We build small assembly cells and sell them through dealers, who also install and service them. Dealers want a low-priced four-axis SCARA assembly robot of our own; the controller exists, the arm doesn't.

1. Volume is 2,000 a year. Factory cost of the arm, without controller, should stay under €3,500.
2. Reach is 600 mm from the first axis, held over at least 110° to each side. The unreachable circle round that axis may be 200 mm in radius at most.
3. It carries 2 kg at full pace and 10 kg at reduced pace, and presses parts down with 350 N for short moments.
4. The tool shaft has a 150 mm stroke. Its bare end must come within 20 mm of the table and rise above fixtures 140 mm high.
5. With 2 kg: at least 400°/s in both arm joints and 1.8 m/s vertically. A tool of 0.2 kg m² must turn half a turn within 0.5 s.
6. Repeatability in the plane is ±0.02 mm.
7. Our table has four M10 threads on 155 mm (fore and aft) by 177 mm, with two 6 mm dowels midway, 177 mm apart.
8. Our grippers clamp on a 20 mm h7 shaft over 35 mm, and need a 10 mm passage through it.
9. The outer arm needs connections for eight inputs, eight outputs and three 6 mm air lines.
10. The controller supplies 200 V motors, 900 W in all. The robot must know its position after a year unplugged.
11. The load must not drop when power fails, and an operator must be able to lower it by hand.
12. A stalled drive at the end of travel, or an overrun at 250 mm/s with 10 kg, must break nothing.
13. It weighs 25 kg at most, our limit for one fitter.
14. Dealers must be able to replace the flexing cables without taking an arm joint apart.

# The design

**What the work asks of the joints**

1. **Load cases.** At full stretch, 10 kg tilts the shoulder with 59 N m. Pressing with 350 N tilts it with 210 N m (350 × 0.6) and the elbow with 105 N m. About the shoulder, 10 kg is 3.6 kg m² (10 × 0.6²). I estimate the arms at another 2.3.

2. **Heights.** The base is 146 mm high. The first arm lies from 175 to 244 mm, and the second arm's rim is at 313 mm. The shaft's end then travels from 8.5 to 158.5 mm above the table.

3. **Strain-wave reducers at shoulder and elbow.** A planetary gearbox is cheaper, but one arc minute of backlash is 0.17 mm at 600 mm. Hat-type 50:1 units, size 25 and size 20, bring their own crossed-roller bearings, so neither joint needs a separate bearing housing.

4. **Motors on their joints.** The elbow motor could stand in the base and drive through a belt. That would take 0.92 kg off the elbow, or 0.08 kg m² of about 3 with a 2 kg load, and add belt stretch to the tool's error. It stands on the elbow axis instead. The shoulder motor, 104 mm long with its encoder, hangs inside the base.

**Four motors within 900 W**

5. **Each axis, need against supply:**
   - Shoulder, 400 W: 1.27 × 50 × 0.8 = 51 N m rated, with the peak limited to the reducer's 127 N m. That gives about 21 rad/s² with 10 kg. 450°/s needs 3,750 rpm.
   - Elbow, 200 W: 0.64 × 50 × 0.8 = 26 N m, peak limited to 73 N m, also at 450°/s.
   - Lift, 200 W: 36:20 belt and 40 mm lead give about 160 N rated and 480 N peak. Load and quill weigh 104 N. 2 m/s needs 5,400 of 6,000 rpm.
   - Roll, 100 W: a 10:1 gearhead and a 40:22 belt give 5 N m rated and 15 N m peak. 15 / 0.2 = 75 rad/s², so half a turn takes 0.41 s. With the belt alone it would take about 1.3 s.

**One shaft that lifts and turns**

6. **Screw and spline on the same quill.** A ball screw beside a splined shaft needs a carriage, a swivel bearing and more room in the nose. A 20 mm quill with both tracks runs through two turning nuts. The price is coupling: the controller must turn both nuts for pure roll, and the load can wind the quill down through either nut. Both motors therefore have brakes. 10 kg asks 0.37 N m of the lift's 1.27 and 0.04 of the roll's 0.39. One button on the outer arm releases both. On the controller's 24 V alone it would fail with the power, so a rechargeable 24 V battery of 1.2 Ah, with its charger, must stand beside the controller and back up the button's supply alone. It isn't in the model yet. The two brakes draw 0.65 A, so even half its charge holds them open for 55 minutes.

7. **Nested pulleys.** The lift's nut pulley is a cup whose hub hangs 13 mm down inside the roll's pulley. This lets the two nuts sit closer together.

**Arms: closed where they twist**

8. **First arm: a hollow 6063 extrusion, 116 × 69 mm.** With the elbow at a right angle, pressing twists it with 105 N m. The closed section is about 20 times as stiff in twist as the same walls slit open. A casting would need a second die, which the cost aim doesn't favour.

9. **Second arm: a die-cast A380 tub with a 6.35 mm aluminium bed plate.** The arm needs a reducer deck, a nose, bosses and a stop lug. At 2,000 a year a die makes these more cheaply than milling from solid. The tub is open for assembly, and the bed plate, held by eight M5 screws and two dowels, closes it between nose and elbow. The sliding motor plates on it then carry only their motors and belts.

10. **Base: an extrusion 203 mm long.** The bolt pattern sets its 195 mm foot. In cast iron it would weigh about 6 kg more, which breaks the 25 kg limit. Ten M4 screws hold the shoulder by friction: 10 × 4.5 kN × 0.15 × 38.5 mm = 260 N m against 127.

**Ends of travel**

11. **Stops beyond the controller's limits.** The shoulder is limited to ±125° and stops at 127°; the elbow to ±145° and stops at 147°. A stalled drive presses on the urethane with 127 N m / 75 mm = 1.7 kN, and 73 N m / 57.5 mm = 1.3 kN. An overrun at 250 mm/s with 10 kg brings 0.5 J at full stretch.

**Leads over the elbow**

12. **An outside hose.** The motor shafts fill the reducers' centres, so leads through the joints would need hollow reducers and offset motors. One hose arches from base to second arm instead. Its twelve leads and tubes fill 40% of the 18 mm bore. It plugs in at both ends, except for the earth lead's ring terminals, and is replaced as one.

13. **Position backup.** Three AA cells in the front plate feed the multi-turn encoders. At 0.2 mA, 2.5 Ah lasts 12,500 hours.

**Making**

- Extruded and milled: base, first arm.
- Die-cast and milled: second arm.
- Moulded ABS: cover, end caps, window bezel.
- Laser-cut, some bent: panels, brackets, motor plates, washers. Bed plate and nut carrier are also machined.
- Turned: motor adapters, nut pulleys, collars, elbow stop sleeves.
- Sawn bar: stop block, tension blocks.
- Etched and fitted with parts: the encoder board.
- Bought: servos, reducers, gearhead, quill with nuts and bearings, belts, motor pulleys, buffers, hose fittings, sockets, and the release battery beside the controller. All four drives share a 60 mm flange.

**Assembly and service**

1. Close the shoulder reducer with its motor on the upturned first arm, then lower both into the base and screw them from below.
2. Fit the elbow reducer and stops to the first arm.
3. On a bench, fit the spline nut and the bed plate with both drives and belts, then the screw nut's carrier.
4. Run the quill through its stroke to line up the nuts, then tighten the carrier and its bearing.
5. Set the belt spans to 70 N (lift) and 280 N (roll) by their note, through the bed plate's window. Fit the collars.
6. Bolt the second arm on and lower the elbow drive in.
7. Fit tool panel, harness and cover, then the base's panels.

For belt tension, the cover slides back along the hose. Changing a belt means drawing the quill, and the shoulder motor comes out only with the first arm.

**Check against the brief**

The model doesn't yet include the changes named in points 2 and 11: its sockets are still on the rear plate, and it has no release battery.

1. Cost: not costed; a parts list with quotes must be set against €3,500 before release. Extrusions, a single casting die, shared motor flanges and bought reducers serve it.
2. Reach: met, 600 mm over ±125°. The unreachable circle is missed behind the base, where the keep-out zone reaches 257 mm behind the axis, and 275 mm from it at the corners, against the 200 allowed; elsewhere its radius is 180 mm. Before release, the buyer must say whether that strip of table is needed. If so, the sockets must move off the rear plate, and a place for them has to be worked out.
3. Payload and press: met by calculation for the drives. 350 N exceeds the lift's rated 160 N, so it is for short moments only. Tilting is to be tested: the supplier must confirm that the reducers' bearings take 210 and 105 N m.
4. Stroke and heights: met, 150 mm, from 8.5 to 158.5 mm.
5. Speeds: met by calculation, 450°/s, 2 m/s and 0.41 s.
6. Repeatability: to be tested. One encoder step is 0.0006 mm at full reach.
7. Table: met, four 11 mm holes on 155 × 177 mm and two 6 mm H7 holes midway, 177 mm apart.
8. Gripper: met, 39.5 mm of shaft and an 11 mm bore.
9. Connections: met, 18 poles for 16 signals and 24 V, and three 6 mm unions. The air tubes narrow to 4 mm in the hose, which costs flow; the buyer must say whether the grippers bear it.
10. Supply: met, 900 W. Position backup: about 17 months by calculation.
11. Power failure: the brakes hold the load by calculation. Lowering by hand is missed until the battery is added, which lets the button release them while the power is off. The operator must first take the weight, 104 N with 10 kg and the quill, because nothing else then holds it. The battery adds to the cost.
12. Stops: to be tested, once the strength of urethane, lug and lift collars has been worked out for these loads.
13. Mass: met by calculation, 23 kg against 25. The bought units' weights aren't confirmed, so the first robot must be weighed.
14. Cables: met. Unplugging them cuts three encoders off from the cells, so elbow, lift and roll must then be zeroed again.

**Weak spots, accepted or open**

- The stops can't take a full-speed crash with 10 kg, about 180 J at the shoulder. The controller must prevent it.
- The lift's upper stop is metal on metal. Whether collar and nut bear 10 kg at 250 mm/s, 0.3 J, stays open; if not, they need a urethane ring between them.
- The folded arm reaches the plugs behind the base, so the controller needs a keep-out zone there. The buyer has yet to answer on it.
- 200 N sideways bends the lowered quill about 0.4 mm over its 202 mm overhang.
- The hose crests about 630 mm above the table, and higher with the first arm swung back.

design.py (build123d, millimetres) builds the pieces and their assembly, and ends with product, the parts list, where each made piece names the folder of its shop programs. Its other words: bodies: what moves as one, the first standing still; joins: how the copies of a body hold; joints: a tree, each at 0 in the pose drawn; stops: copies that meet at the end of a range; couples: gears, screws, belts and cables; cables: drawn only; order: each copy with the way it comes from, and how far; show: about six seconds of the product at work; stands: false if it is held, hung or bolted down; mounted: what a wall, door or bench holds; hosted: borne by the machine named in part_of; part_of: the larger machine; in_place: wound, tied or threaded where it sits; yearly: how many are made in a year; spec: the ratings, loads, sizes and flows of such a product; drives: what moves each axis; tools: tool points with their payload; unit: two parts of one bought reducer or screw. Part 1 of 4:

FILE: design.py
"""Four-axis SCARA robot, 600 mm reach: shoulder, elbow, and a quill that lifts and rolls."""

import functools
import math

from build123d import *


# ---------------------------------------------------------------- axes
ARM_1, ARM_2 = 300, 300
SHOULDER_POSE, ELBOW_POSE = -30, 61
SHOULDER_SWING, ELBOW_SWING, ROLL_SWING = 125, 145, 360
STROKE, STROKE_ABOVE, OVERTRAVEL = 150, 17.5, 2.5  # the lift's stops lie so far beyond each end of its stroke
ARM_1_LEVEL, RIM_LEVEL = 175, 313  # underside of the first arm, and rim of the second, above the floor
REDUCER_RATIO, GEARHEAD_RATIO, LEAD = 50, 10, 40

# ---------------------------------------------------------------- shop standards
FIT, CLOSE_FIT = 0.04, 0.02  # a pilot is this much under its H7 seat; the close ones centre a wave generator
LEAD_IN = 0.5
PITCH = {3: 0.5, 4: 0.7, 5: 0.8, 6: 1, 10: 1.5, 25: 1.5}
CLEAR = {3: 3.4, 4: 4.5, 5: 5.5, 6: 6.6, 10: 11}
CAP_HEAD = {3: (5.5, 2.5), 4: (7, 3), 5: (8.5, 4), 6: (10, 5), 10: (16, 8)}  # ISO 4762: head, key
BUTTON_HEAD = {3: (5.7, 1.65, 2), 4: (7.6, 2.2, 2.5), 5: (9.5, 2.75, 3)}  # ISO 7380: head, height, key
COUNTERBORE = {3: 6, 4: 7.5, 5: 9, 6: 11}
SINK_D = 9  # countersink for ISO 10642 M4
CLINCH = {3: (4.2, 6.3, 1.5), 4: (5.4, 7.9, 2)}  # shank, body, height
CORD, GLAND_WIDE, GLAND_DEEP = 1.5, 2, 1.15  # O-rings and their grooves
SHEET, SHEET_THICK, PLATE, PLATE_THICK = 1.52, 1.9, 3.42, 4.76
PRESS, SLIP, REAM_STOCK = -0.02, 0.03, 0.2  # a dowel's two reamed holes against its size, and what the drill leaves
MARK_WIDE, MARK_DEEP = 1.587, 0.4  # witness marks, which line up at each axis's zero


def circle_of(diameter, count, start=0):
    return [(diameter / 2 * math.cos(a), diameter / 2 * math.sin(a)) for a in (math.radians(start + 360 * k / count) for k in range(count))]


def both_sides(points):
    return [(x, side * y) for x, y in points for side in (-1, 1)]


def both_hands(points):
    return [(side * x, y) for x, y in points for side in (-1, 1)]


# ---------------------------------------------------------------- base: origin on the shoulder axis, at the floor
BASE_FRONT, BASE_REAR = -68, 135
BASE_HALF, BASE_WAIST, BASE_HIGH = 80, 74, 146
FOOT_HALF, FOOT_HIGH = 97.5, 15
BASE_FLANK = [(BASE_WAIST, 36, 30), (BASE_HALF, 56, 20)]
BASE_SHOULDER = [(BASE_HALF, 135.5, 7), (52, BASE_HIGH, 50)]
BASE_FLOOR, BASE_CEILING = 12, 121
BASE_ROOM = [(62, BASE_FLOOR, 4), (62, 40, 20), (67, 60, 20), (67, 120, 6), (59, 128, 6), (52, 128, 3), (47, BASE_CEILING, 3)]
BASE_FLUTES, BASE_FLUTE_R, BASE_FLUTE_DEEP = [17.5 + 2.6 * k for k in range(5)], 1, 0.35
FLOOR_BOLTS = both_sides([(-40, 88.5), (115, 88.5)])  # M10 on 155 x 177
FLOOR_PINS, FLOOR_PIN_D, FLOOR_PIN_DEEP = both_sides([(37.5, 88.5)]), 6, 8  # H7 holes in the milled sole, for the table's dowels
SIDE_LOW, SIDE_HIGH, SIDE_GAP = 62, 127, 0.3
SIDE_SEAT = BASE_HALF - 3.5
SIDE_MIDDLE = ((BASE_FRONT + BASE_REAR) / 2, (SIDE_LOW + SIDE_HIGH) / 2)
SIDE_SCREWS = both_sides([(-87, 27), (0, 27), (87, 27)])  # about the middle of the plate
SIDE_WINDOW = (156, 40, 8)  # length, height, corner
END_SCREWS = both_hands([(73, 132.5), (73, 51.5), (69, 10)])
END_THREAD = 10
FLOOR_WINDOW = (100, 100, 12)  # reaches the shoulder's screws
MOTOR_WINDOW = (62, 62, 5)
SHOULDER_SEAT, SHOULDER_MARK = 132, (-64, -48)
HOSE_X, HOSE_THREAD = 110, 25
BLOCK_X, BLOCK_LONG, BLOCK_WIDE, BLOCK_HIGH, BLOCK_SINK = 67, 81, 17.462, 25.4, 6
BLOCK_MITRE, BLOCK_THREAD = 15, 12.5  # each end leans toward its buffer, which lands on the middle of it
BLOCK_SCREWS = both_sides([(0, 12), (0, 29)])
BATTERY_Z, BATTERY_FACE, BATTERY_WELL = 58, (70, 72, 6), (51, 57, 11)
LID, LID_THICK = (BATTERY_FACE[0] - 2.4, BATTERY_FACE[1] - 12), 1.5
CELL_Z, CELL_D, CELL_PITCH, CELL_LONG = -4, 14.3, 14.7, 50.3  # IEC LR6
CELL_ROOM, CELL_FLOOR, CONTACT = 47.6, 1 - BATTERY_WELL[2], 1.35
CELLS = [(k * CELL_PITCH, CELL_Z, CELL_FLOOR + CELL_D / 2) for k in (-1, 0, 1)]
CATCH_Z, CATCH_WIDE, BARB = -5, 10, 0.6
BATTERY_SCREWS = both_hands([(30.6, CELL_Z)])
GUARD_Z, GUARD_HALF, GUARD_OUT, GUARD_UP, GUARD_CORNER = 114, 77, 18, 14, 3
GUARD_SCREWS, GUARD_THREAD = both_hands([(71.5, 122)]), 8.2
POWER_SOCKET, ENCODER_SOCKET, SIGNAL_SOCKET, AIR_UNION = 28, 16, 20, 12  # panel threads: no plug fits another's socket
PANEL_FLANGE = {POWER_SOCKET: 34, ENCODER_SOCKET: 22, SIGNAL_SOCKET: 26, AIR_UNION: 15}
POWER_AT, ENCODER_AT, HAND_AT = (-40, 76), (0, 76), (38, 76)
AIR_AT = [(-50 + 21 * k, 34) for k in range(3)]
EARTH_AT, TERMINAL_LONG, LUG_THICK, PANEL_BACK = (-20, 106), 15, 0.8, 13
PLUG_PLATE_AT, PLUG_PLATE, SPACER_LONG, SPACER_THREAD, SPACERS = (-40, 73), (42, 46), 45, 9, both_hands([(15, -17)])
LOOM_SOCKET, LOOM_FRONT, LOOM_BACK = (14, 10), 12, 10  # section, and length to each side of the plate's seat
LOOM_SOCKETS = {"elbow power": (-9, -1), "lift power": (9, -1), "roll power": (-9, 13), "brake": (9, 13)}
BOARD_AT, BOARD_SIZE, BOARD_THICK, BOARD_STAND = (32, 37), (58, 40), 1.6, 8
BOARD_SCREWS = both_sides(both_hands([(25, 16)]))
BOARD_PLUGS = {"shoulder": (-10, -5), "elbow": (10, -5), "lift": (-10, 4), "roll": (10, 4), "trunk": (0, 13.5), "cells": (-14, -14)}

# ---------------------------------------------------------------- first arm: origin on the shoulder axis, at its underside
BEAM_FRONT, BEAM_REAR, BEAM_HALF, BEAM_HIGH = -348, 61, 58, 69
BEAM_CHAMFER, BEAM_CORNER = (12, 9), 5
BEAM_ROOM = [(50, 15, 4), (50, 55, 10)]
BEAM_FLUTES, BEAM_FLUTE_R, BEAM_FLUTE_DEEP = [19.5 + 4.2 * k for k in range(5)], 1.6, 0.6
RING_RECESS, RING_PIN_LONG, RING_PIN_DEEP, ELBOW_MARK = 3, 8, 4.5, (-ARM_1 + 48, -ARM_1 + 60)
RING_THREAD, BEAM_THREAD = {4: 8.6, 3: 7.8}, 8.8  # tapped depths
CAP_SCREWS = both_hands([(52, 6), (52, 57)])
CAP_DEEP, CAP_FLANK, CAP_BEVEL, CAP_BLEND, CAP_WALL = 10, 6, 6, 4, 2.2
CAP_DISH, DISH_SLOPE, DISH_DEEP = (42, 18), 6, 0.8  # half axes of the oval, and the width of its slope
BUFFERS, BUFFER_D, BUFFER_HIGH = both_sides([(-81.5, 17)]), 30, 11  # they meet the stop block at 127 degrees
BUFFER_CORE, BUFFER_SPIGOT, BUFFER_SUNK, BUFFER_WEB = 16, 20, 7, 12  # the spigot stands in a bored seat, which takes the blow
ELBOW_STOPS, SLEEVE_D, SLEEVE_HIGH = both_sides([(-ARM_1 + 58, 16)]), 9.5, 8  # the pads on the second arm's lug meet them at 147 degrees
SLEEVE_SUNK = 6
TIE_POINTS = [(-258, -41), (-112, 41)]  # spare threads, closed by screws

# ---------------------------------------------------------------- drives
# Hat-type strain-wave units: z = 0 is the circular spline's face, and the output flange's face lies at the unit's length.
UNIT_RECESS = 4.5
SIZE_25 = dict(outer=110, spline=85, teeth=63.5, pilot=66, ring=11.5, flange=29.5, long=34, screw=4, roller=3, hub=3, oring=90,
               ring_bolts=circle_of(102, 12), ring_pin=circle_of(102, 1, 15), spline_bolts=circle_of(77, 16), spline_pin=circle_of(77, 1, 11.25))
SIZE_20 = dict(outer=90, spline=70, teeth=51, pilot=54, ring=11, flange=25, long=29, screw=3, roller=2.5, hub=-3.5, oring=74,
               ring_bolts=circle_of(84, 12), ring_pin=circle_of(84, 1, 15), spline_bolts=circle_of(62, 16, 11.25), spline_pin=circle_of(62, 1))
UNIT_PIN, SHOULDER_PIN_LONG, SHOULDER_PIN_DEEP, ELBOW_PIN_LONG = 3, 24, 8, 14  # one dowel clocks each face of a unit
SHOULDER_BOLTS = [p for k, p in enumerate(SIZE_25["spline_bolts"]) if k % 4 != 2 and k % 8 != 4]  # the motor's corners cover four
HOLDING_BOLTS = SIZE_25["spline_bolts"][4::8]  # these two hold the drive on its reducer, without the base
# Servo flanges: 60 mm with a 50 pilot and a 70 circle; a keyed 14 shaft, or on the flat roll motor a plain 8.
FRAME_60 = dict(side=60, corners=80, pilot=50, bolts=circle_of(70, 4, 45), screw=4, journal=17, magnet=31, encoder=46)
FLAT_SHAFT, FLAT_SHAFT_LONG = 8, 20
FLANGE_THICK, SHAFT_D, SHAFT_SHOULDER, HUB_LONG = 6, 14, 15, 15.5
KEY, KEY_LONG, KEYWAY_TO = 5, 12, 9.3
CASE_400, CASE_200, CASE_100, LIFT_BRAKE, ROLL_BRAKE, ENCODER_LONG = 80, 56, 33, 36, 21, 24
PLUG_Y, PLUG_BACK = 8, 12
ADAPTER_THICK, ADAPTER_SEAL, ADAPTER_RECESS, ADAPTER_LIP, SPIGOT_WALL, SEAL_GRIP = 12, (28, 5), 3.3, 20, 5, 0.25
SHOULDER_SPIGOT, ELBOW_SPIGOT, ELBOW_ADAPTER_D = 4.2, 10.7, 86
ELBOW_ADAPTER_BOLTS = circle_of(76, 4)
MOTOR_THREAD, WASHER_D = 7, 20
# HTD 5M belts and grooves. A face is the length of a pulley's teeth.
BELT_PITCH, BELT_BACK, PITCH_LINE, TOOTH_GAP, TOOTH_DEEP, TIP_R = 5, 1.7, 0.57, 3.175, 2.16, 0.48
LIFT_BELT = dict(length=375, wide=10, nut=36, motor=20, face=11.5)
ROLL_BELT = dict(length=575, wide=20, nut=40, motor=22, face=21.5)
PULLEY_SIDE, PULLEY_LIP, PULLEY_FLARE, ROLL_PULLEY_SINK = 1.5, 3, 0.5, 6
NUT_HUB_LONG, NUT_HUB_D, NUT_PULLEY_BORE, NUT_PULLEY_RECESS, NUT_PULLEY_WEB, ROLL_WELL = 3.5, 48, 22, 2, 3.5, 50
LIFT_SHOULDER, LIFT_HUB = 13, LIFT_BELT["face"] + 2 * PULLEY_SIDE
GEARHEAD_SHOULDER, GEARHEAD_HUB = 26.5, ROLL_BELT["face"] + 2 * PULLEY_SIDE - ROLL_PULLEY_SINK
GEARHEAD_LONG, GEARHEAD_NOSE, GEARHEAD_INPUT, INPUT_TURN = 38, 17, 10, 45  # the input flange is turned, to leave a way to the mounting screws
INPUT_BOLTS = circle_of(70, 4, 45 - INPUT_TURN)
# The gearhead grips the roll motor's plain shaft in a slit clamp hub. Its screw, at 3 N m, holds over 3.5 N m against the motor's peak of 0.96.
CLAMP_D, CLAMP_SLIT, CLAMP_ENDS, CLAMP_SCREW, CLAMP_SEAT, CLAMP_ROOM = 26, 1, (-32, -18.5), (7.5, -24), 3.5, 28.4


def pulley_radius(teeth):
    return teeth * BELT_PITCH / (2 * math.pi) - PITCH_LINE


def belt_span(belt):
    free = belt["length"] - BELT_PITCH * (belt["nut"] + belt["motor"]) / 2
    step = (belt["nut"] - belt["motor"]) * BELT_PITCH / math.pi
    return round((free + math.sqrt(free**2 - 2 * step**2)) / 4, 1)


# ---------------------------------------------------------------- second arm: origin on the elbow axis, at the rim
QUILL_X = -ARM_2
LIFT_X, ROLL_X = QUILL_X + belt_span(LIFT_BELT), QUILL_X + belt_span(ROLL_BELT)
NOSE_R, TAIL_R = 55.5, 62.5
BELLY, TUB_FLOOR, CAST_WALL, CAST_DRAFT = -54, -50, 3.5, 1.5
CHIN, CHIN_END, CHIN_EDGE = -56.5, -274, 1  # the nose hangs lower than the belly, as far back as the waist
FLOOR_CORNER, RIB_CORNER, LEDGE_CORNER, BOSS_CORNER = 1, 0.8, 0.6, 0.5
HULL = [(CHIN, 40.9, 51.6), (-14, 47, 54.3), (-12, 50.7, 57.7), (-7.5, 55.3, 62.3), (0, NOSE_R, TAIL_R)]  # level, radius at the nose, radius at the elbow
TUB = [(TUB_FLOOR, 38.3, 48.3), (-11.5, 43.6, 50.7), (-5.5, 49.8, 56.8), (4, 50.1, 57.1)]
LIP = [(-1, 52.7, 59.7), (3, 52.5, 59.5)]
NOSE_END, NOSE_BOSS_R = -73, 37.5
ELBOW_END, ELBOW_BOSS_R, ELBOW_POCKET_R = -67, 51, 47
WAIST, WAIST_TOP = [(-272, 66), (-272, 39), (-44, 41.5), (-27, 47), (-24, 66)], -33
NOTCHES, NOTCH_TOP = [(-254, -216), (-95, -55)], -5
LUG_REACH, LUG_HALF, LUG_END, LUG_WALL = 64, 7.5, -65, 5
PAD, PAD_AT = (12, 10, 6), (-57.5, -60)  # length, height and thickness of the urethane on each flank of the lug
PAD_STEM, PAD_STEM_LONG, PAD_GRIP = 4, 4.5, 0.4
MARK_PROUD = 1.2  # cast ribs behind the elbow and beside the nose
DECK_UNDER, DECK_SEAT, DECK_TOP, DECK_SINK, DECK_FRONT = -46.5, -43, -36.5, 3.2, 34
DECK_BORE = SIZE_20["pilot"] + 0.2  # stands clear of the adapter's spigot, which the circular spline alone centres
DECK_PIN = [(-y, x) for x, y in SIZE_20["spline_pin"]]  # the elbow unit lies a quarter turn round
RIBS, RIB_TOP = [-225, -181, -137], -46.5
BOSS_D, BOSS_THREAD, PIN_D, PIN_DEEP, NOSE_SHELF = 8, 10, 4, 11, 4.5
BOSS_PROUD = 0.5  # the upper bosses stand above their ribs, so that the nut carrier lies on milled pads alone
COVER_THREAD, NOSE_THREAD, FLANGE_THREAD, NOSE_SEAT_R = 6.5, 7.5, 11.2, 37.3
CARRIER_THICK, CARRIER_SINK = 9.53, 4.2
CARRIER_OUTLINE = [(45, 47.5, 4), (-10, 47.5, 15), (-28.5, 40, 4), (-40, 13, 15)]
CARRIER_SCREWS, CARRIER_PINS = both_sides([(-24, 36.5), (35.5, 41)]), both_sides([(15, 42)])
# The bed plate closes the tub into a box from carrier to elbow, so that the motor plates on it carry only their belts
BED_THICK, BED_OUTLINE, BED_CLEAR = 6.35, [(-20, 49.5, 3), (-254, 44, 3)], 89
BED_SCREWS, BED_PINS = both_sides([(-246, 39), (-225, 39), (-137, 41), (-27, 44)]), both_sides([(-85, 42.5)])
BED_WINDOWS = {LIFT_X: 38, ROLL_X: 51}  # widths that pass the lift's pulley and the gearhead's nose
BELT_WINDOW, BELT_WINDOW_AT = (22, 14), (LIFT_X - 47, -26)  # over a span of each belt, to pluck it and read its tension
BED_BOSS_D, BED_THREAD, BED_PIN_D, BED_PIN_LONG = 9, 11.5, 5, 16
MOTOR_PLATE, PLATE_SLOT = (31, 42), 6  # half sizes, and the travel
PLATE_SCREWS = both_sides(both_hands([(22.5, 36)]))
TAB_WIDE, TAB_X, TAB_HIGH, TENSION_Z = 22, -41, 23, 15  # the jack pushes in the middle plane of its belt
TENSION_BLOCK, TENSION_FACE, TENSION_BOLTS, TENSION_SCREW = (9.525, 36, 19.05), -48.8, both_sides([(0, 12)]), 12
LIFT_LEVEL = PLATE_THICK - LIFT_SHOULDER - PULLEY_SIDE - LIFT_BELT["face"] / 2  # middle of each belt
ROLL_LEVEL = PLATE_THICK - GEARHEAD_SHOULDER - PULLEY_SIDE - ROLL_BELT["face"] / 2
BRACKET_X, BRACKET_TOE, BRACKET_HIGH, BRACKET_HALF = 38, 54.5, 119, 34
BRACKET_FRONT, BRACKET_REAR = [(49, 25), (BRACKET_HALF, 55)], [(16, 20), (BRACKET_HALF, 50)]
BRACKET_WINDOW, BRACKET_WINDOW_Z, EDGING = (52, 46, 8), 85, 1.2
TOE_NOTCH = (16, 30, 6)  # lets the bracket down past the roll motor's flange
BRACKET_SCREWS = both_sides([(-50.3, 43), (49.5, 10.5)])
SHELF_END, SHELF_SCREWS = 16, both_sides([(24, 13)])
ARM_HOSE_X = -6
ARM_AIR_AT, ARM_HAND_AT, BUTTON_AT, ARM_EARTH_AT = [(21 * k, 70) for k in (-1, 0, 1)], (-8, 96), (20, 96), (-12, 38)
NOSE_PLATE_D, NOSE_PLATE_BORE, NOSE_RECESS = 71, 36, 1.6
NOSE_SCREWS = circle_of(64, 3, 60)

# ---------------------------------------------------------------- quill
QUILL_D, QUILL_BORE, QUILL_LONG, QUILL_TIP = 20, 11, 340, -172  # the tool seat is 20 h7
TOOL_SEAT = 39.5
TOOL_FLAT, TOOL_FLAT_DEEP = (5, 25), 1  # clocks the tool, and faces the nose's rib at the roll's zero
COLLAR_D, COLLAR_HIGH, COLLAR_SLIT, COLLAR_SCREW_X, COLLAR_SEAT, COLLAR_NOTCH = 38, 10, 1.2, 14.5, 4, 7.94
CIRCLIP_WIRE, CIRCLIP_SUNK, CIRCLIP_WELL = 2, 2.5, 22.2  # DIN 7993 A 20 in a groove under the quill's end; the top collar's well shuts it in
BUMPER_D, BUMPER_HIGH, BUMPER_SLEEVE, BUMPER_GRIP = 40, 8, (30, 4), 0.4
SHIELD_D, SHIELD_SUNK = 50, 1.5
NUT_D, SPLINE_SLEEVE, RING_D, RING_FLANGE, RING_LONG = 42, 34, 56, 72, 16
RING_BOLTS, NUT_BOLTS = circle_of(64, 6, 30), circle_of(32, 6)
SCREW_NUT_LONG, NUT_THREAD = 48, 9  # a whole turn of each ball track, and its returns
RACE = 2
TOP_STOP, BOTTOM_STOP = STROKE_ABOVE + OVERTRAVEL, STROKE_ABOVE - STROKE - OVERTRAVEL
SPLINE_END = QUILL_TIP + TOOL_SEAT + COLLAR_HIGH + TOP_STOP
BUMPER_SEAT = QUILL_TIP + QUILL_LONG - COLLAR_HIGH + BOTTOM_STOP - BUMPER_HIGH
SPLINE_FACE = ROLL_LEVEL - ROLL_BELT["face"] / 2 - NUT_HUB_LONG + NUT_PULLEY_RECESS  # where the pulleys seat
SCREW_NUT_FACE = BUMPER_SEAT - SCREW_NUT_LONG
LIFT_CUP_LONG = LIFT_LEVEL - LIFT_BELT["face"] / 2 - SCREW_NUT_FACE + NUT_PULLEY_WEB

# ---------------------------------------------------------------- cover: placed as the second arm
COVER_WALL, COVER_DRAFT, DECK_LEVEL = 2.5, 1.1, 129.5
SKIRT_LINE = [(-370, 12.5), (-147, 28.5, 12), (-130, 41, 14), (-107, DECK_LEVEL, 6), (80, DECK_LEVEL)]
SKIRT_EDGE, SKIRT_BLEND, HUMP_EDGE = 3.5, 2, 6.5
HUMP_INSET, HUMP_HIGH, HUMP_CROWN_X, HUMP_R, HUMP_REAR = 9.7, 147, -125, 300, -77
TURRET_R, TURRET_HIGH, TURRET_DRAFT, TURRET_BORE, TURRET_BLEND = 30.7, 145, 2, 42, 4
COVER_SCREWS = both_sides([(QUILL_X - 39.3, 30.1), (-162, 52.7)])
DECK_SCREWS = both_sides([(24, 25)])
POCKET_D, POCKET_WALL = 6, 1.8
HOSE_HOLE = 46
COVER_WINDOW, COVER_WINDOW_Z = (70, 58, 6), 86
BEZEL_WALL, BEZEL_CORNER, BEZEL_GAP, BEZEL_PROUD, BEZEL_SCREWS = 2, 2.8, 0.3, 1, both_hands([(27.5, 83)])

# ---------------------------------------------------------------- hose
HOSE_D, FITTING_D, FITTING_HIGH, FERRULE_HIGH, FITTING_BORE = 22.5, 44, 28, 8.5, 20
HOSE_ARCH = [(1.5, 290, 87.5), (19, 403, 74), (63, 506, 57), (136, 583, 34), (246, 620, 0), (346, 584, -42), (393, 515, -70)]  # run, height, slope
FITTING_COLLAR, GRIP_SEAT, GRIP_LONG = 7, 1, 12
LEAD_SQUEEZE, TUBE_SQUEEZE = 0.3, 0.1  # each hole of a grip is so much under its lead or air tube
# The ETFE leads in the hose: diameter, and radius and angle in the grips. They fill 40% of its 18 bore
BUNDLE_CORE, BUNDLE_RING = 2.5, 6.9
LEADS = {"elbow power": (3.2, BUNDLE_RING, 119), "lift power": (3.2, BUNDLE_RING, 186), "roll power": (3.2, BUNDLE_RING, 225),
         "elbow encoder": (3, BUNDLE_CORE, 90), "lift encoder": (3, BUNDLE_CORE, 330), "roll encoder": (3, BUNDLE_CORE, 210),
         "tool": (4, BUNDLE_RING, -46), "brake": (2.2, BUNDLE_RING, 84), "earth": (2, BUNDLE_RING, 152),
         "air 1": (4, BUNDLE_RING, -92), "air 2": (4, BUNDLE_RING, 0), "air 3": (4, BUNDLE_RING, 46)}


# ================================================================ sketches and cutters
def outline(points):
    """A face through corners (x, y) or (x, y, radius)."""
    with BuildSketch() as sketch:
        Polygon(*[p[:2] for p in points], align=None)
        for x, y, *radius in points:
            if any(radius):
                fillet(sketch.vertices().sort_by_distance((x, y, 0))[0], radius[0])
    return sketch.sketch


def symmetric(half):
    """The corners of a right half, followed by those of the left."""
    return half + [(-x, *rest) for x, *rest in reversed(half)]


def from_below(points):
    return [(x, -y) for x, y in points]


def half_section(points):
    """Corners (radius, z), to revolve about Z."""
    return Plane.XZ * outline(points)


def pilot_depth(size, thread):
    return thread + 1.5 * PITCH[size] + 0.25


@functools.cache
def drilled(d, depth):
    """A blind hole down from z = 0, with the drill's point."""
    with BuildPart() as hole:
        revolve(half_section([(0, 0), (d / 2, 0), (d / 2, -depth), (0, -depth - 0.3 * d)]), Axis.Z)
    return hole.part


@functools.cache
def tapped(size, thread):
    with BuildPart() as hole:
        add(drilled(size - PITCH[size], pilot_depth(size, thread)))
        Cylinder(size / 2, thread, align=DOWN)
    return hole.part


@functools.cache
def reamed(d, fit, depth):
    """A dowel's blind hole, drilled a little deeper than it is reamed."""
    with BuildPart() as hole:
        add(drilled(d - REAM_STOCK, depth + 1))
        Cylinder((d + fit) / 2, depth, align=DOWN)
    return hole.part


def witness_mark(start, end):
    """A shallow slot along x, down from z = 0."""
    with BuildPart() as mark:
        with BuildSketch():
            with Locations(((start + end) / 2, 0)):
                SlotCenterToCenter(end - start, MARK_WIDE)
        extrude(amount=-MARK_DEEP)
    return mark.part


@functools.cache
def seat(d, depth):
    """A bore down from z = 0, with its lead-in."""
    with BuildPart() as bore:
        revolve(half_section([(0, 0), (d / 2 + LEAD_IN, 0), (d / 2, -LEAD_IN), (d / 2, -depth), (0, -depth)]), Axis.Z)
    return bore.part


def cone(r_low, r_high, low, high):
    return half_section([(0, low), (r_low, low), (r_high, high), (0, high)])


def slope(degrees):
    return math.tan(math.radians(degrees))


def facing_up(points, z):
    return [Pos(x, y, z) for x, y in points]


def facing_down(points, z):
    return [Pos(x, y, z) * FLIP for x, y in points]


def facing_x(points, x, way):
    return [Location(Plane((x, y, z), (0, way, 0), (way, 0, 0))) for y, z in points]


def facing_y(points, y, way):
    return [Location(Plane((x, y, z), (-way, 0, 0), (0, way, 0))) for x, z in points]


UP, DOWN = (Align.CENTER, Align.CENTER, Align.MIN), (Align.CENTER, Align.CENTER, Align.MAX)
FLIP = Rot(180, 0, 0)
CUT = Mode.SUBTRACT


# ================================================================ base
def base_section(stock=0):
    """As extruded, the sole stands lower by the stock that is milled off it."""
    rebate = [(BASE_HALF, SIDE_LOW), (SIDE_SEAT, SIDE_LOW), (SIDE_SEAT, SIDE_HIGH), (BASE_HALF, SIDE_HIGH)]
    foot = [(FOOT_HALF, -stock, 0.5) if stock else (FOOT_HALF, 0), (FOOT_HALF, FOOT_HIGH, 1.5), (BASE_WAIST, FOOT_HIGH, 0.8)]
    with BuildSketch() as section:
        add(outline(symmetric(foot + BASE_FLANK + rebate + BASE_SHOULDER)))
        add(outline(symmetric(BASE_ROOM)), mode=CUT)
        with Locations(both_hands([(BASE_WAIST + BASE_FLUTE_R - BASE_FLUTE_DEEP, z) for z in BASE_FLUTES])):
            Circle(BASE_FLUTE_R, mode=CUT)
        fillet([v for v in section.vertices() if abs(abs(v.X) - BASE_WAIST) < 0.01 and BASE_FLUTES[0] - 1 < v.Y < BASE_FLUTES[-1] + 1], BASE_FLUTE_R)
    return section.sketch


def side_screws(way, y):
    return facing_y([(SIDE_MIDDLE[0] + x, SIDE_MIDDLE[1] + z) for x, z in SIDE_SCREWS], way * y, way)


def make_base():
    with BuildPart() as base:
        extrude(Plane.YZ.offset(BASE_FRONT) * base_section(), BASE_REAR - BASE_FRONT)
        with BuildSketch(Plane.XZ):
            with Locations(SIDE_MIDDLE):
                RectangleRounded(*SIDE_WINDOW)
        extrude(amount=BASE_HALF, both=True, mode=CUT)
        with BuildSketch():
            RectangleRounded(*FLOOR_WINDOW)
            with Locations(FLOOR_BOLTS):
                Circle(CLEAR[10] / 2)
        extrude(amount=FOOT_HIGH, mode=CUT)
        with BuildSketch(Plane.XY.offset(BASE_CEILING)):
            RectangleRounded(*MOTOR_WINDOW)
            with Locations(SHOULDER_BOLTS):
                Circle(CLEAR[4] / 2)
            with Locations(HOLDING_BOLTS):
                Circle(COUNTERBORE[4] / 2)
            with Locations(SIZE_25["spline_pin"]):
                Circle((UNIT_PIN + PRESS) / 2)
            with Locations((HOSE_X, 0)):
                Circle(HOSE_THREAD / 2)
        extrude(amount=BASE_HIGH - BASE_CEILING, mode=CUT)
        with Locations((0, 0, BASE_HIGH)):
            add(seat(SIZE_25["spline"], BASE_HIGH - SHOULDER_SEAT), mode=CUT)
            add(witness_mark(*SHOULDER_MARK), mode=CUT)
        with Locations(facing_up([(BLOCK_X + x, y) for x, y in BLOCK_SCREWS], BASE_HIGH)):
            add(tapped(5, BLOCK_THREAD), mode=CUT)
        with Locations(facing_down(FLOOR_PINS, 0)):
            add(reamed(FLOOR_PIN_D, 0, FLOOR_PIN_DEEP), mode=CUT)
        with Locations(side_screws(-1, SIDE_SEAT) + side_screws(1, SIDE_SEAT)):
            Cylinder(4 / 2, 14, align=DOWN, mode=CUT)
        with Locations(facing_x(END_SCREWS, BASE_FRONT, -1) + facing_x(END_SCREWS, BASE_REAR, 1)):
            add(tapped(4, END_THREAD), mode=CUT)
        with Locations(facing_x(GUARD_SCREWS, BASE_REAR, 1)):
            add(tapped(4, GUARD_THREAD), mode=CUT)
    return base.part


def side_plate_blank():
    with BuildSketch() as blank:
        RectangleRounded(BASE_REAR - BASE_FRONT - 2 * SIDE_GAP, SIDE_HIGH - SIDE_LOW - 2 * SIDE_GAP, 1)
        with Locations(SIDE_SCREWS):
            Circle(CLEAR[4] / 2, mode=CUT)
    return blank.sketch


def make_side_plate():
    with BuildPart() as plate:
        extrude(side_plate_blank(), PLATE)
        with Locations(facing_up(SIDE_SCREWS, PLATE)):
            Cone(CLEAR[4] / 2, SINK_D / 2, (SINK_D - CLEAR[4]) / 2, align=DOWN, mode=CUT)
    return plate.part


def end_blank():
    with BuildSketch() as blank:
        add(outline(symmetric([(BASE_WAIST, 1, 2)] + BASE_FLANK + BASE_SHOULDER)))
        with Locations(END_SCREWS):
            Circle(CLEAR[4] / 2, mode=CUT)
    return blank.sketch


def keyed_hole(thread):
    """A panel hole with one flat, which clocks its socket."""
    with BuildSketch() as hole:
        Circle(thread / 2 + 0.15)
        with Locations((0, thread - 0.85)):
            Rectangle(thread, thread, mode=CUT)
    return hole.sketch


def front_blank():
    with BuildSketch() as blank:
        add(end_blank())
        with Locations((0, BATTERY_Z + CELL_Z)):
            RectangleRounded(BATTERY_WELL[0] + 0.6, BATTERY_WELL[1] + 0.6, 1, mode=CUT)
        with Locations([(x, BATTERY_Z + z) for x, z in BATTERY_SCREWS]):
            Circle(CLINCH[3][0] / 2, mode=CUT)
    return blank.sketch


def make_front_plate():
    with BuildPart() as plate:
        extrude(front_blank(), SHEET)
    return plate.part


BOARD_POSTS = [(BOARD_AT[0] + x, BOARD_AT[1] + y) for x, y in BOARD_SCREWS]
PLATE_POSTS = [(PLUG_PLATE_AT[0] + x, PLUG_PLATE_AT[1] + y) for x, y in SPACERS]
REAR_HOLES = [(CLINCH[3][0], BOARD_POSTS), (4, [EARTH_AT]), (CLEAR[4], PLATE_POSTS + GUARD_SCREWS)]


def rear_blank():
    with BuildSketch() as blank:
        add(end_blank())
        for thread, places in ((POWER_SOCKET, [POWER_AT]), (ENCODER_SOCKET, [ENCODER_AT]), (SIGNAL_SOCKET, [HAND_AT]), (AIR_UNION, AIR_AT)):
            with Locations(places):
                add(keyed_hole(thread), mode=CUT)
        for d, places in REAR_HOLES:
            with Locations(places):
                Circle(d / 2, mode=CUT)
    return blank.sketch


def make_rear_plate():
    with BuildPart() as plate:
        extrude(rear_blank(), SHEET)
    return plate.part


def plug_plate_blank():
    with BuildSketch() as blank:
        RectangleRounded(*PLUG_PLATE, 3)
        with Locations(list(LOOM_SOCKETS.values())):
            RectangleRounded(LOOM_SOCKET[0] + 0.4, LOOM_SOCKET[1] + 0.4, 0.4, mode=CUT)
        with Locations(SPACERS):
            Circle(CLEAR[4] / 2, mode=CUT)
    return blank.sketch


def make_plug_plate():  # stands behind the power socket, and carries the sockets that the harness plugs into
    with BuildPart() as plate:
        extrude(plug_plate_blank(), SHEET)
    return plate.part


def make_plug_guard():
    """A shelf over the sockets. Its flange lies on z = 0, and the shelf's underside at y = 0."""
    with BuildPart() as guard:
        section = [(0, 0, 2 * SHEET), (GUARD_UP, 0), (GUARD_UP, SHEET), (SHEET, SHEET, SHEET), (SHEET, GUARD_OUT), (0, GUARD_OUT)]
        extrude(Plane.YZ * outline(section), GUARD_HALF, both=True)
        fillet(guard.edges().filter_by(Axis.Y).group_by(Axis.Z)[-1] + guard.edges().filter_by(Axis.Z).group_by(Axis.Y)[-1], GUARD_CORNER)
        with Locations([(x, z - GUARD_Z) for x, z in GUARD_SCREWS]):
            Hole(CLEAR[4] / 2)
    return guard.part


def block_corners(grow=0):
    """Clockwise, and so far outside the stop block's sides and ends."""
    x, end = BLOCK_WIDE / 2 + grow, BLOCK_LONG / 2 + grow / math.cos(math.radians(BLOCK_MITRE))
    return [(sx * x, sy * (end + sx * x * slope(BLOCK_MITRE))) for sx, sy in ((-1, -1), (-1, 1), (1, 1), (1, -1))]


def make_stop_block():
    with BuildPart() as block:
        extrude(outline(block_corners()), BLOCK_HIGH, dir=(0, 0, 1))
        chamfer(block.edges().group_by(Axis.Z)[-1], LEAD_IN)
        with Locations(facing_up(BLOCK_SCREWS, BLOCK_HIGH)):
            CounterBoreHole(CLEAR[5] / 2, COUNTERBORE[5] / 2, BLOCK_SINK)
    return block.part


def make_encoder_board():
    with BuildPart() as board:
        with BuildSketch():
            Rectangle(*BOARD_SIZE)
            with Locations(BOARD_SCREWS):
                Circle(3.2 / 2, mode=CUT)
        extrude(amount=BOARD_THICK)
    return board.part


# ================================================================ first arm
def beam_outline(inset=0):
    half, top, (run, rise) = BEAM_HALF - inset, BEAM_HIGH - inset, BEAM_CHAMFER
    return outline(symmetric([(half, inset, max(BEAM_CORNER - inset, 1.5)), (half, top - rise + inset / 2, max(9 - inset, 2)), (half - run + inset * 2 / 3, top, max(12 - inset, 2))]))


def beam_section(stock=0):
    """As extruded, a land stands under the arm; it is milled off, and leaves the datum of both joints."""
    with BuildSketch() as section:
        add(beam_outline())
        if stock:
            add(outline(symmetric([(BEAM_HALF - BEAM_CORNER - 3, -stock, 3), (BEAM_HALF - BEAM_CORNER, 0)])))
        add(outline(symmetric(BEAM_ROOM)), mode=CUT)
        with Locations(both_hands([(BEAM_HALF + BEAM_FLUTE_R - BEAM_FLUTE_DEEP, z) for z in BEAM_FLUTES])):
            Circle(BEAM_FLUTE_R, mode=CUT)
        fillet([v for v in section.vertices() if abs(abs(v.X) - BEAM_HALF) < 0.01 and BEAM_FLUTES[0] - 2 < v.Y < BEAM_FLUTES[-1] + 2], BEAM_FLUTE_R)
    return section.sketch


def make_first_arm():
    with BuildPart() as arm:
        extrude(Plane.YZ.offset(BEAM_FRONT) * beam_section(), BEAM_REAR - BEAM_FRONT)
        for unit, face in ((SIZE_25, Location() * FLIP), (SIZE_20, Pos(-ARM_1, 0, BEAM_HIGH))):
            floor = face * Pos(0, 0, -RING_RECESS)
            with Locations(face):
                add(seat(unit["outer"], RING_RECESS), mode=CUT)
            with BuildSketch(floor):
                Circle((unit["oring"] + CORD + GLAND_WIDE) / 2)
                Circle((unit["oring"] + CORD - GLAND_WIDE) / 2, mode=CUT)
            extrude(amount=-GLAND_DEEP, mode=CUT)
            with Locations([floor * Pos(x, y) for x, y in unit["ring_bolts"]]):
                add(tapped(unit["screw"], RING_THREAD[unit["screw"]]), mode=CUT)
            with Locations([floor * Pos(x, y) for x, y in from_below(unit["ring_pin"])]):
                add(reamed(UNIT_PIN, PRESS, RING_PIN_DEEP), mode=CUT)
        with Locations(facing_down(BUFFERS, 0)):
            add(seat(BUFFER_SPIGOT, BUFFER_SUNK), mode=CUT)
            Cylinder(6 / 2, BEAM_HIGH / 2, align=DOWN, mode=CUT)
        with Locations(facing_up(ELBOW_STOPS, BEAM_HIGH)):
            add(seat(SLEEVE_D, SLEEVE_SUNK), mode=CUT)
            Cylinder(5 / 2, BEAM_HIGH / 2, align=DOWN, mode=CUT)
        with Locations((0, 0, BEAM_HIGH)):
            add(witness_mark(*ELBOW_MARK), mode=CUT)
        with Locations(facing_up(TIE_POINTS, BEAM_HIGH)):
            add(tapped(5, BEAM_THREAD - 1.5), mode=CUT)
        with Locations(facing_x(CAP_SCREWS, BEAM_FRONT, -1) + facing_x(CAP_SCREWS, BEAM_REAR, 1)):
            add(tapped(3, BEAM_THREAD), mode=CUT)
    return arm.part


def pocket(floor, top, grow=0):
    """The well of a sunk M3 screw in a moulding; grown by a wall, its tube."""
    with BuildPart() as well:
        revolve(cone(POCKET_D / 2 + grow, POCKET_D / 2 + grow + (top - floor) * slope(0.6), floor, top), Axis.Z)
    return well.part


def cap_dish(face):
    with BuildPart() as dish:
        for z, inset in ((face - DISH_DEEP, DISH_SLOPE), (face, 0)):
            with BuildSketch(Plane.XY.offset(z)):
                with Locations((0, BEAM_HIGH / 2 - 1)):
                    Ellipse(CAP_DISH[0] - inset, CAP_DISH[1] - inset)
        loft()
    return dish.part


def cap_skin():
    """The outside of the end cap, with what the cavity's steel sinks into it."""
    with BuildPart() as skin:
        loft([Pos(0, 0, z) * beam_outline(inset) for z, inset in ((0, 0), (CAP_FLANK, 0.8), (CAP_DEEP, CAP_BEVEL))], ruled=True)
        fillet(skin.edges().filter_by_position(Axis.Z, CAP_FLANK - 0.1, CAP_DEEP + 0.1).filter_by(Plane.XY), CAP_BLEND)
        add(cap_dish(CAP_DEEP), mode=CUT)
        with Locations(CAP_SCREWS):
            add(pocket(CAP_WALL, CAP_DEEP + 1), mode=CUT)
            Cylinder(CLEAR[3] / 2, CAP_WALL, align=UP, mode=CUT)
    return skin.part


def cap_room():
    roof = CAP_DEEP - CAP_WALL - 0.3
    with BuildPart() as room:
        loft([Pos(0, 0, z) * beam_outline(inset) for z, inset in ((0, CAP_WALL), (CAP_FLANK - 1, CAP_WALL + 0.7), (roof, CAP_BEVEL + 0.6))], ruled=True)
        fillet(room.edges().filter_by_position(Axis.Z, 1, CAP_DEEP).filter_by(Plane.XY), CAP_BLEND - CAP_WALL)
        add(cap_dish(roof), mode=CUT)
        for x, y in CAP_SCREWS:
            with BuildSketch():
                with Locations(Pos(x, y) * Rot(0, 0, math.degrees(math.atan2(math.copysign(1, y - BEAM_HIGH / 2), math.copysign(1, x)))) * Pos(5, 0)):
                    SlotCenterToCenter(10, POCKET_D + 2 * POCKET_WALL - 0.8)
            extrude(amount=CAP_DEEP, taper=-1, mode=CUT)
    return room.part


def cap_ribs():  # they stand into the arm's hollow and locate the cap
    (half, low, _), (_, high, _) = BEAM_ROOM
    with BuildPart() as ribs:
        with BuildSketch(Plane.XY.offset(-3)):
            with Locations((0, (low + high) / 2)):
                Rectangle(2 * half - 0.7, 1.1)
                with GridLocations(50, 0, 2, 1):
                    Rectangle(1.1, high - low - 0.7)
        extrude(amount=CAP_DEEP + 1.5, taper=-0.8)
    return ribs.part


def make_end_cap():
    with BuildPart() as cap:
        add(cap_skin())
        add(cap_room(), mode=CUT)
        add(cap_ribs())
    return cap.part


def make_stop_sleeve():
    with BuildPart() as sleeve:
        Cylinder((SLEEVE_D - FIT) / 2, SLEEVE_SUNK + SLEEVE_HIGH, align=UP)
        chamfer(sleeve.edges().filter_by(GeomType.CIRCLE), 0.3)
        Hole(CLEAR[5] / 2)
    return sleeve.part


# ================================================================ second arm
def plan(level, nose, tail):
    """The arm seen from above: round about the quill and about the elbow, and straight between."""
    lean = math.asin((TAIL_R - NOSE_R) / ARM_2)
    front, rear = (QUILL_X - nose * math.sin(lean), nose * math.cos(lean)), (-tail * math.sin(lean), tail * math.cos(lean))
    with BuildSketch(Plane.XY.offset(level)) as sketch:
        with BuildLine():
            ThreePointArc(front, (QUILL_X - nose, 0), (front[0], -front[1]))
            Line((front[0], -front[1]), (rear[0], -rear[1]))
            ThreePointArc((rear[0], -rear[1]), (tail, 0), rear)
            Line(rear, front)
        make_face()
    return sketch.sketch


def hull(rows):
    with BuildPart() as body:
        loft([plan(*row) for row in rows], ruled=True)
    return body.part


def about_quill(points):
    return [(QUILL_X + x, y) for x, y in points]


PLATE_THREADS = [(at + x, y) for at in (LIFT_X, ROLL_X) for x, y in PLATE_SCREWS]
TENSION_BLOCKS = [(at + TENSION_FACE - TENSION_BLOCK[0] / 2, 0) for at in (LIFT_X, ROLL_X)]
TENSION_THREADS = [(at + x, y) for at, _ in TENSION_BLOCKS for x, y in TENSION_BOLTS]
TAPPED_BOSSES = about_quill(CARRIER_SCREWS) + [at for at in BRACKET_SCREWS if at[0] > 0]
BOSSES = [(TAPPED_BOSSES + about_quill(CARRIER_PINS), BOSS_D, 0, BOSS_PROUD), (BED_SCREWS + BED_PINS, BED_BOSS_D, -BED_THICK, 0)]  # places, diameter, level, height above the rib
PAD_SEATS = [Rot(0, 0, 90 - 90 * way) * Pos(way * PAD_AT[0], LUG_HALF + (PAD_AT[1] - LUG_END) * slope(CAST_DRAFT), PAD_AT[1]) * Rot(-90 - CAST_DRAFT, 0, 0) for way in (-1, 1)]


def outward(x, y):
    """The direction, in degrees, from a place in the second arm to the nearest wall."""
    return math.degrees(math.atan2(y, x - min(max(x, QUILL_X), 0)))


def tied_boss(x, y, d, reach=22):
    """The outline of a boss that runs out into the nearest wall."""
    with BuildSketch() as boss:
        with Locations(Pos(x, y) * Rot(0, 0, outward(x, y)) * Pos(reach / 2, 0)):
            SlotCenterToCenter(reach, d)
    return boss.sketch


def waist_cutter(grow=0):
    """The two steps under the arm; grown by a wall, the ledges that they leave inside."""
    with BuildPart() as steps:
        for side in (-1, 1):
            with BuildSketch(Plane.XY.offset(WAIST_TOP + grow)):
                add(outline([(x, side * y, 2) for x, y in WAIST]))
                if grow:
                    offset(amount=grow)
            extrude(amount=BELLY - WAIST_TOP - grow - 1, taper=-2)
        if not grow:
            fillet(steps.edges().group_by(Axis.Z)[-1], 1.5)
    return steps.part


def notch_cutter(grow=0):
    """The four gaps in the rim's underside; grown by a wall, the lands above them."""
    with BuildPart() as gaps:
        for side in (-1, 1):
            for start, end in NOTCHES:
                wall = [HULL[1][2] + (HULL[1][2] - HULL[1][1]) * x / ARM_2 + 0.6 - grow for x in (start, end)]
                corners = [(start - grow, wall[0]), (end + grow, wall[1]), (end + grow, 70), (start - grow, 70)]
                face = Pos(0, 0, NOTCH_TOP + grow) * outline([(x, side * y, 1 + grow / 2) for x, y in corners])
                extrude(face, 11 + grow, dir=(0, 0, -1), taper=-1.5)
    return gaps.part


def cored_out(x, inner, outer, low, high, bosses):
    """A hollow that the die sinks into the underside; it leaves bosses (places, diameter) tied to its wall."""
    with BuildPart() as hollow:
        lean = (high - low) * slope(2)
        revolve(half_section([(inner, low), (outer, low), (outer - lean, high, 1), (inner + lean, high, 1) if inner else (0, high)]), Axis.Z)
        for places, d in bosses:
            for u, v in places:
                with BuildSketch(Plane.XY.offset(low)):
                    with Locations(Pos(u, v) * Rot(0, 0, math.degrees(math.atan2(v, u))) * Pos(5, 0)):
                        SlotCenterToCenter(10, d)
                extrude(amount=high - low, taper=-2, mode=CUT)
    return hollow.part.translate((x, 0, 0))

@functools.cache
def second_arm_skin():
    with BuildPart() as skin:
        add(hull(HULL))
        belly = [(CHIN_END, CHIN), (CHIN_END + 1, BELLY, CHIN_EDGE), (TAIL_R, BELLY), (TAIL_R, CHIN)]
        extrude(Plane.XZ * outline(belly), TAIL_R, both=True, mode=CUT)
        fillet(skin.edges().group_by(Axis.Z)[0], CHIN_EDGE)
        add(hull(LIP))
        add(waist_cutter(), mode=CUT)
        add(notch_cutter(), mode=CUT)
        revolve(cone(ELBOW_BOSS_R, ELBOW_BOSS_R + 0.5, ELBOW_END, BELLY + 1), Axis.Z)
        nose = [(0, NOSE_END), (NOSE_BOSS_R, NOSE_END, 0.8), (NOSE_BOSS_R + 1.1, BELLY + 1), (0, BELLY + 1)]
        revolve(Pos(QUILL_X, 0, 0) * half_section(nose), Axis((QUILL_X, 0, 0), (0, 0, 1)))
        fillet(skin.edges(Select.NEW), RIB_CORNER)
        with BuildSketch(Plane.XY.offset(LUG_END)):
            with Locations((10 - LUG_REACH, 0)):
                RectangleRounded(20, 2 * LUG_HALF, 1.5)
        extrude(amount=BELLY - LUG_END + 1, taper=-CAST_DRAFT)
        for rib, reach, low in ((Location(), ELBOW_BOSS_R, ELBOW_END), (Pos(QUILL_X, 0) * Rot(0, 0, 90), NOSE_BOSS_R, NOSE_END)):
            with BuildSketch(Plane.XY.offset(low + 1)):
                with Locations(rib * Pos(reach, 0)):
                    SlotOverall(2 * MARK_PROUD, MARK_WIDE)
            extrude(amount=BELLY - low, taper=-CAST_DRAFT)
        revolve(half_section([(0, ELBOW_END), (ELBOW_POCKET_R, ELBOW_END), (ELBOW_POCKET_R - 0.4, DECK_UNDER), (0, DECK_UNDER)]), Axis.Z, mode=CUT)
        add(cored_out(0, SIZE_20["spline"] / 2 + 2.5, ELBOW_POCKET_R - 0.4, DECK_UNDER, DECK_TOP - 4, [(ELBOW_ADAPTER_BOLTS, BOSS_D)]), mode=CUT)
        add(cored_out(QUILL_X, 0, NOSE_BOSS_R - 3.3, NOSE_END, BELLY - NOSE_SHELF, [(RING_BOLTS, BOSS_D - 1), (NOSE_SCREWS, BOSS_D - 2)]), mode=CUT)
        with Locations(COVER_SCREWS):
            Cone(6.4, 6.6, 4, align=UP, mode=CUT)
    return skin.part


@functools.cache
def second_arm_room(stock=0):
    """The inside of the tub. The faces that are milled later stand higher by the stock."""
    with BuildPart() as room:
        add(hull(TUB))
        fillet(room.edges().group_by(Axis.Z)[0], FLOOR_CORNER)
        add(waist_cutter(CAST_WALL), mode=CUT)
        fillet(room.edges(Select.NEW), LEDGE_CORNER)
        add(notch_cutter(CAST_WALL), mode=CUT)
        with BuildSketch(Plane.XY.offset(DECK_TOP - 0.5)):
            Circle(ELBOW_BOSS_R - 1.4)
            Rectangle(2 * DECK_FRONT, 2 * TAIL_R)
        extrude(amount=TUB_FLOOR - DECK_TOP - 1, taper=-2, mode=CUT)
        fillet(room.edges(Select.NEW), BOSS_CORNER)
        revolve(cone(ELBOW_ADAPTER_D / 2 + 0.6, ELBOW_ADAPTER_D / 2 + 0.5, DECK_TOP - 1, DECK_TOP + stock), Axis.Z, mode=CUT)
        for x in RIBS:
            extrude(Plane.XZ * outline([(x - 1.9, TUB_FLOOR - 1), (x + 1.9, TUB_FLOOR - 1), (x + 1.4, RIB_TOP, 1), (x - 1.4, RIB_TOP, 1)]), TAIL_R, both=True, mode=CUT)
            fillet(room.edges(Select.NEW), RIB_CORNER)
        for places, d, level, proud in BOSSES:
            rib = level - proud
            for x, y in places:
                extrude(Pos(0, 0, rib) * tied_boss(x, y, d), TUB_FLOOR - rib - 1, taper=-1, mode=CUT)
                if QUILL_X < x < 0:
                    fillet(room.edges(Select.NEW), BOSS_CORNER)
            if proud or stock:
                with Locations(facing_up(places, rib)):
                    Cone(d / 2 - 0.05, d / 2 - 0.1, proud + stock, align=UP, mode=CUT)
        for x, y in COVER_SCREWS:
            extrude(tied_boss(x, y, BOSS_D - 1), -20, taper=-CAST_DRAFT, mode=CUT)
        with BuildSketch(Plane.XY.offset(LUG_END + CAST_WALL)):  # the lug is cored from inside
            with Locations((-(LUG_REACH + ELBOW_BOSS_R) / 2 + 0.5, 0)):
                SlotOverall(LUG_REACH - ELBOW_BOSS_R - 2 * CAST_WALL + 1, 2 * (LUG_HALF - LUG_WALL))
        extrude(amount=TUB_FLOOR - LUG_END, taper=-2)
        revolve(Pos(QUILL_X, 0, 0) * cone(NOSE_SEAT_R, NOSE_SEAT_R + 0.25, BELLY + stock, TUB_FLOOR + 0.5), Axis((QUILL_X, 0, 0), (0, 0, 1)))
    return room.part


def make_second_arm():
    with BuildPart() as arm:
        add(second_arm_skin())
        add(second_arm_room(), mode=CUT)
        with Locations(Pos(0, 0, DECK_UNDER) * FLIP):
            add(seat(SIZE_20["spline"], DECK_SEAT - DECK_UNDER), mode=CUT)
        with Locations((0, 0, DECK_TOP)):
            add(seat(DECK_BORE, DECK_TOP - DECK_UNDER), mode=CUT)
            with Locations(SIZE_20["spline_bolts"]):
                Cylinder(COUNTERBORE[3] / 2, DECK_SINK, align=DOWN, mode=CUT)
                Cylinder(CLEAR[3] / 2, DECK_TOP - DECK_UNDER, align=DOWN, mode=CUT)
            with Locations(ELBOW_ADAPTER_BOLTS):
                Cylinder(4 / 2, DECK_TOP - DECK_UNDER, align=DOWN, mode=CUT)
            with Locations(DECK_PIN):
                Cylinder((UNIT_PIN + PRESS) / 2, DECK_TOP - DECK_UNDER, align=DOWN, mode=CUT)
        with Locations((QUILL_X, 0, BELLY)):
            add(seat(RING_D, BELLY - NOSE_END), mode=CUT)
            with Locations(RING_BOLTS):
                add(tapped(4, FLANGE_THREAD), mode=CUT)
        with Locations((QUILL_X, 0, NOSE_END)):
            Cylinder(NOSE_PLATE_D / 2 + 0.2, NOSE_RECESS, align=UP, mode=CUT)
        with Locations(facing_down(about_quill(NOSE_SCREWS), NOSE_END + NOSE_RECESS)):
            add(tapped(3, NOSE_THREAD), mode=CUT)
        with Locations(TAPPED_BOSSES):
            add(tapped(4, BOSS_THREAD), mode=CUT)
        with Locations(COVER_SCREWS):
            add(tapped(3, COVER_THREAD), mode=CUT)
        with Locations(facing_up(BED_SCREWS, -BED_THICK)):
            add(tapped(5, BED_THREAD), mode=CUT)
        for d, places in ((PIN_D, about_quill(CARRIER_PINS)), (BED_PIN_D, facing_up(BED_PINS, -BED_THICK))):
            with Locations(places):
                add(reamed(d, PRESS, PIN_DEEP), mode=CUT)
        with Locations(PAD_SEATS):
            Cylinder(PAD_STEM / 2, LUG_HALF + 1, align=DOWN, mode=CUT)
    return arm.part


# ================================================================ cover
def drafted_plan(inset, high):
    lean = high * slope(COVER_DRAFT)
    return hull([(0, NOSE_R - inset, TAIL_R - inset), (high, NOSE_R - inset - lean, TAIL_R - inset - lean)])


def cover_lobe(profile, plan_inset, inset, edge):
    """What a side profile leaves of the drafted plan, with its upper edge rounded."""
    with BuildPart() as lobe:
        with BuildSketch(Plane.XZ):
            add(profile)
            if inset:
                offset(amount=-inset)
        extrude(amount=TAIL_R + 10, both=True)
        add(drafted_plan(plan_inset + inset, HUMP_HIGH + 10), mode=Mode.INTERSECT)
        walls = [f for f in lobe.faces() if f.center().Z > 1 and (f.geom_type == GeomType.CONE or abs(f.normal_at().Y) > 0.9)]
        fillet([e for e in lobe.edges() if e.bounding_box().max.Z > 1 and sum(any(e.is_same(k) for k in f.edges()) for f in walls) == 1], edge - inset)
    return lobe.part


def hump_profile():
    front = QUILL_X - 70
    toe = HUMP_HIGH - HUMP_R + math.sqrt(HUMP_R**2 - (front - HUMP_CROWN_X) ** 2)
    with BuildSketch() as profile:
        with BuildLine():
            RadiusArc((front, toe), (HUMP_CROWN_X, HUMP_HIGH), HUMP_R)
            Polyline((HUMP_CROWN_X, HUMP_HIGH), (HUMP_REAR, HUMP_HIGH), (HUMP_REAR + 8, -10), (front, -10), (front, toe))
        make_face()
        fillet(profile.vertices().sort_by_distance((HUMP_REAR, HUMP_HIGH, 0))[0], HUMP_EDGE + 1)
    return profile.sketch


@functools.cache
def cover_body(inset):
    """Skirt, hump and turret: the outside, or with the wall as inset, the room."""
    foot = 25
    with BuildPart() as body:
        add(cover_lobe(hump_profile(), HUMP_INSET, inset, HUMP_EDGE))
        radius, top = TURRET_R - inset, TURRET_HIGH - inset
        turret = [(0, foot), (radius + (top - foot) * slope(TURRET_DRAFT), foot), (radius, top, 3 - inset), (0, top)]
        revolve(Pos(QUILL_X, 0, 0) * half_section(turret), Axis((QUILL_X, 0, 0), (0, 0, 1)))
        fillet([e for e in body.edges(Select.NEW) if e.center().Z > foot + 5], TURRET_BLEND + inset)
        skirt = outline([(SKIRT_LINE[0][0], -10), (SKIRT_LINE[-1][0], -10), *reversed(SKIRT_LINE)])
        add(cover_lobe(skirt, 0, inset, SKIRT_EDGE))
        fillet([e for e in body.edges(Select.NEW) if e.center().Z > 1], SKIRT_BLEND + inset)
    return body.part


def cover_tubes():
    with BuildPart() as tubes:
        for x, y in COVER_SCREWS:
            extrude(tied_boss(x, y, POCKET_D + 2 * POCKET_WALL), 30, taper=-0.6)
        with Locations(DECK_SCREWS):
            add(pocket(BRACKET_HIGH, DECK_LEVEL, POCKET_WALL))
    return tubes.part


def cover_openings():
    """What the cavity's steel forms: the wells of the screws, and the holes for quill and hose."""
    with BuildPart() as openings:
        for places, floor, top in ((COVER_SCREWS, 0, 32), (DECK_SCREWS, BRACKET_HIGH, DECK_LEVEL + 1)):
            with Locations(places):
                add(pocket(floor + COVER_WALL, top))
            with Locations(facing_up(places, floor)):
                Cylinder(CLEAR[3] / 2, COVER_WALL, align=UP)
        for x, d, top in ((QUILL_X, TURRET_BORE, TURRET_HIGH), (ARM_HOSE_X, HOSE_HOLE, DECK_LEVEL)):
            with Locations((x, 0, top - COVER_WALL)):
                Cone(d / 2, d / 2 + 0.2, COVER_WALL + 1, align=UP)
    return openings.part


def cover_window(inset=0, floor=0):  # for the tool's sockets and the brake button
    wide, high, corner = COVER_WINDOW
    with BuildPart() as window:
        with BuildSketch(Plane.YZ.offset(BRACKET_X + floor)):
            with Locations((0, COVER_WINDOW_Z)):
                RectangleRounded(wide - 2 * inset, high - 2 * inset, corner - inset)
        extrude(amount=80, taper=-1.5)
    return window.part


@functools.cache
def cover_room():
    with BuildPart() as room:
        add(cover_body(COVER_WALL))
        add(cover_tubes(), mode=CUT)
    return room.part


def make_cover():
    with BuildPart() as cover:
        add(cover_body(0))
        add(cover_room(), mode=CUT)
        add(cover_openings(), mode=CUT)
        add(cover_window(), mode=CUT)
    return cover.part


def bezel_rim():
    """The bezel ends on this cone, just outside the cover's tail."""
    with BuildPart() as rim:
        revolve(cone(TAIL_R + BEZEL_PROUD, TAIL_R + BEZEL_PROUD - HUMP_HIGH * slope(COVER_DRAFT), 0, HUMP_HIGH), Axis.Z)
    return rim.part.rotate(Axis.Z, 180)


def bezel_body(inset):
    """The outside, or with the wall as inset, the room; both run on through the cover."""
    with BuildPart() as body:
        add(cover_window(BEZEL_GAP + inset, inset))
        fillet(body.edges().group_by(Axis.X)[0], BEZEL_CORNER - inset)
    return body.part


def bezel_room():
    with BuildPart() as room:
        add(bezel_body(BEZEL_WALL))
        for d, places in [(PANEL_FLANGE[thread] + 2 * BEZEL_GAP, places) for thread, places in PANEL_SOCKETS] + [(CLEAR[3], BEZEL_SCREWS)]:
            with Locations(facing_x(places, BRACKET_X, 1)):
                Cone(d / 2, d / 2 + 0.05, BEZEL_WALL, align=UP)
    return room.part


def make_window_bezel():  # a cup on the tool panel, which fills the cover's window and drains outward
    with BuildPart() as bezel:
        add(bezel_body(0))
        add(bezel_rim(), mode=Mode.INTERSECT)
        add(bezel_room(), mode=CUT)
    return bezel.part
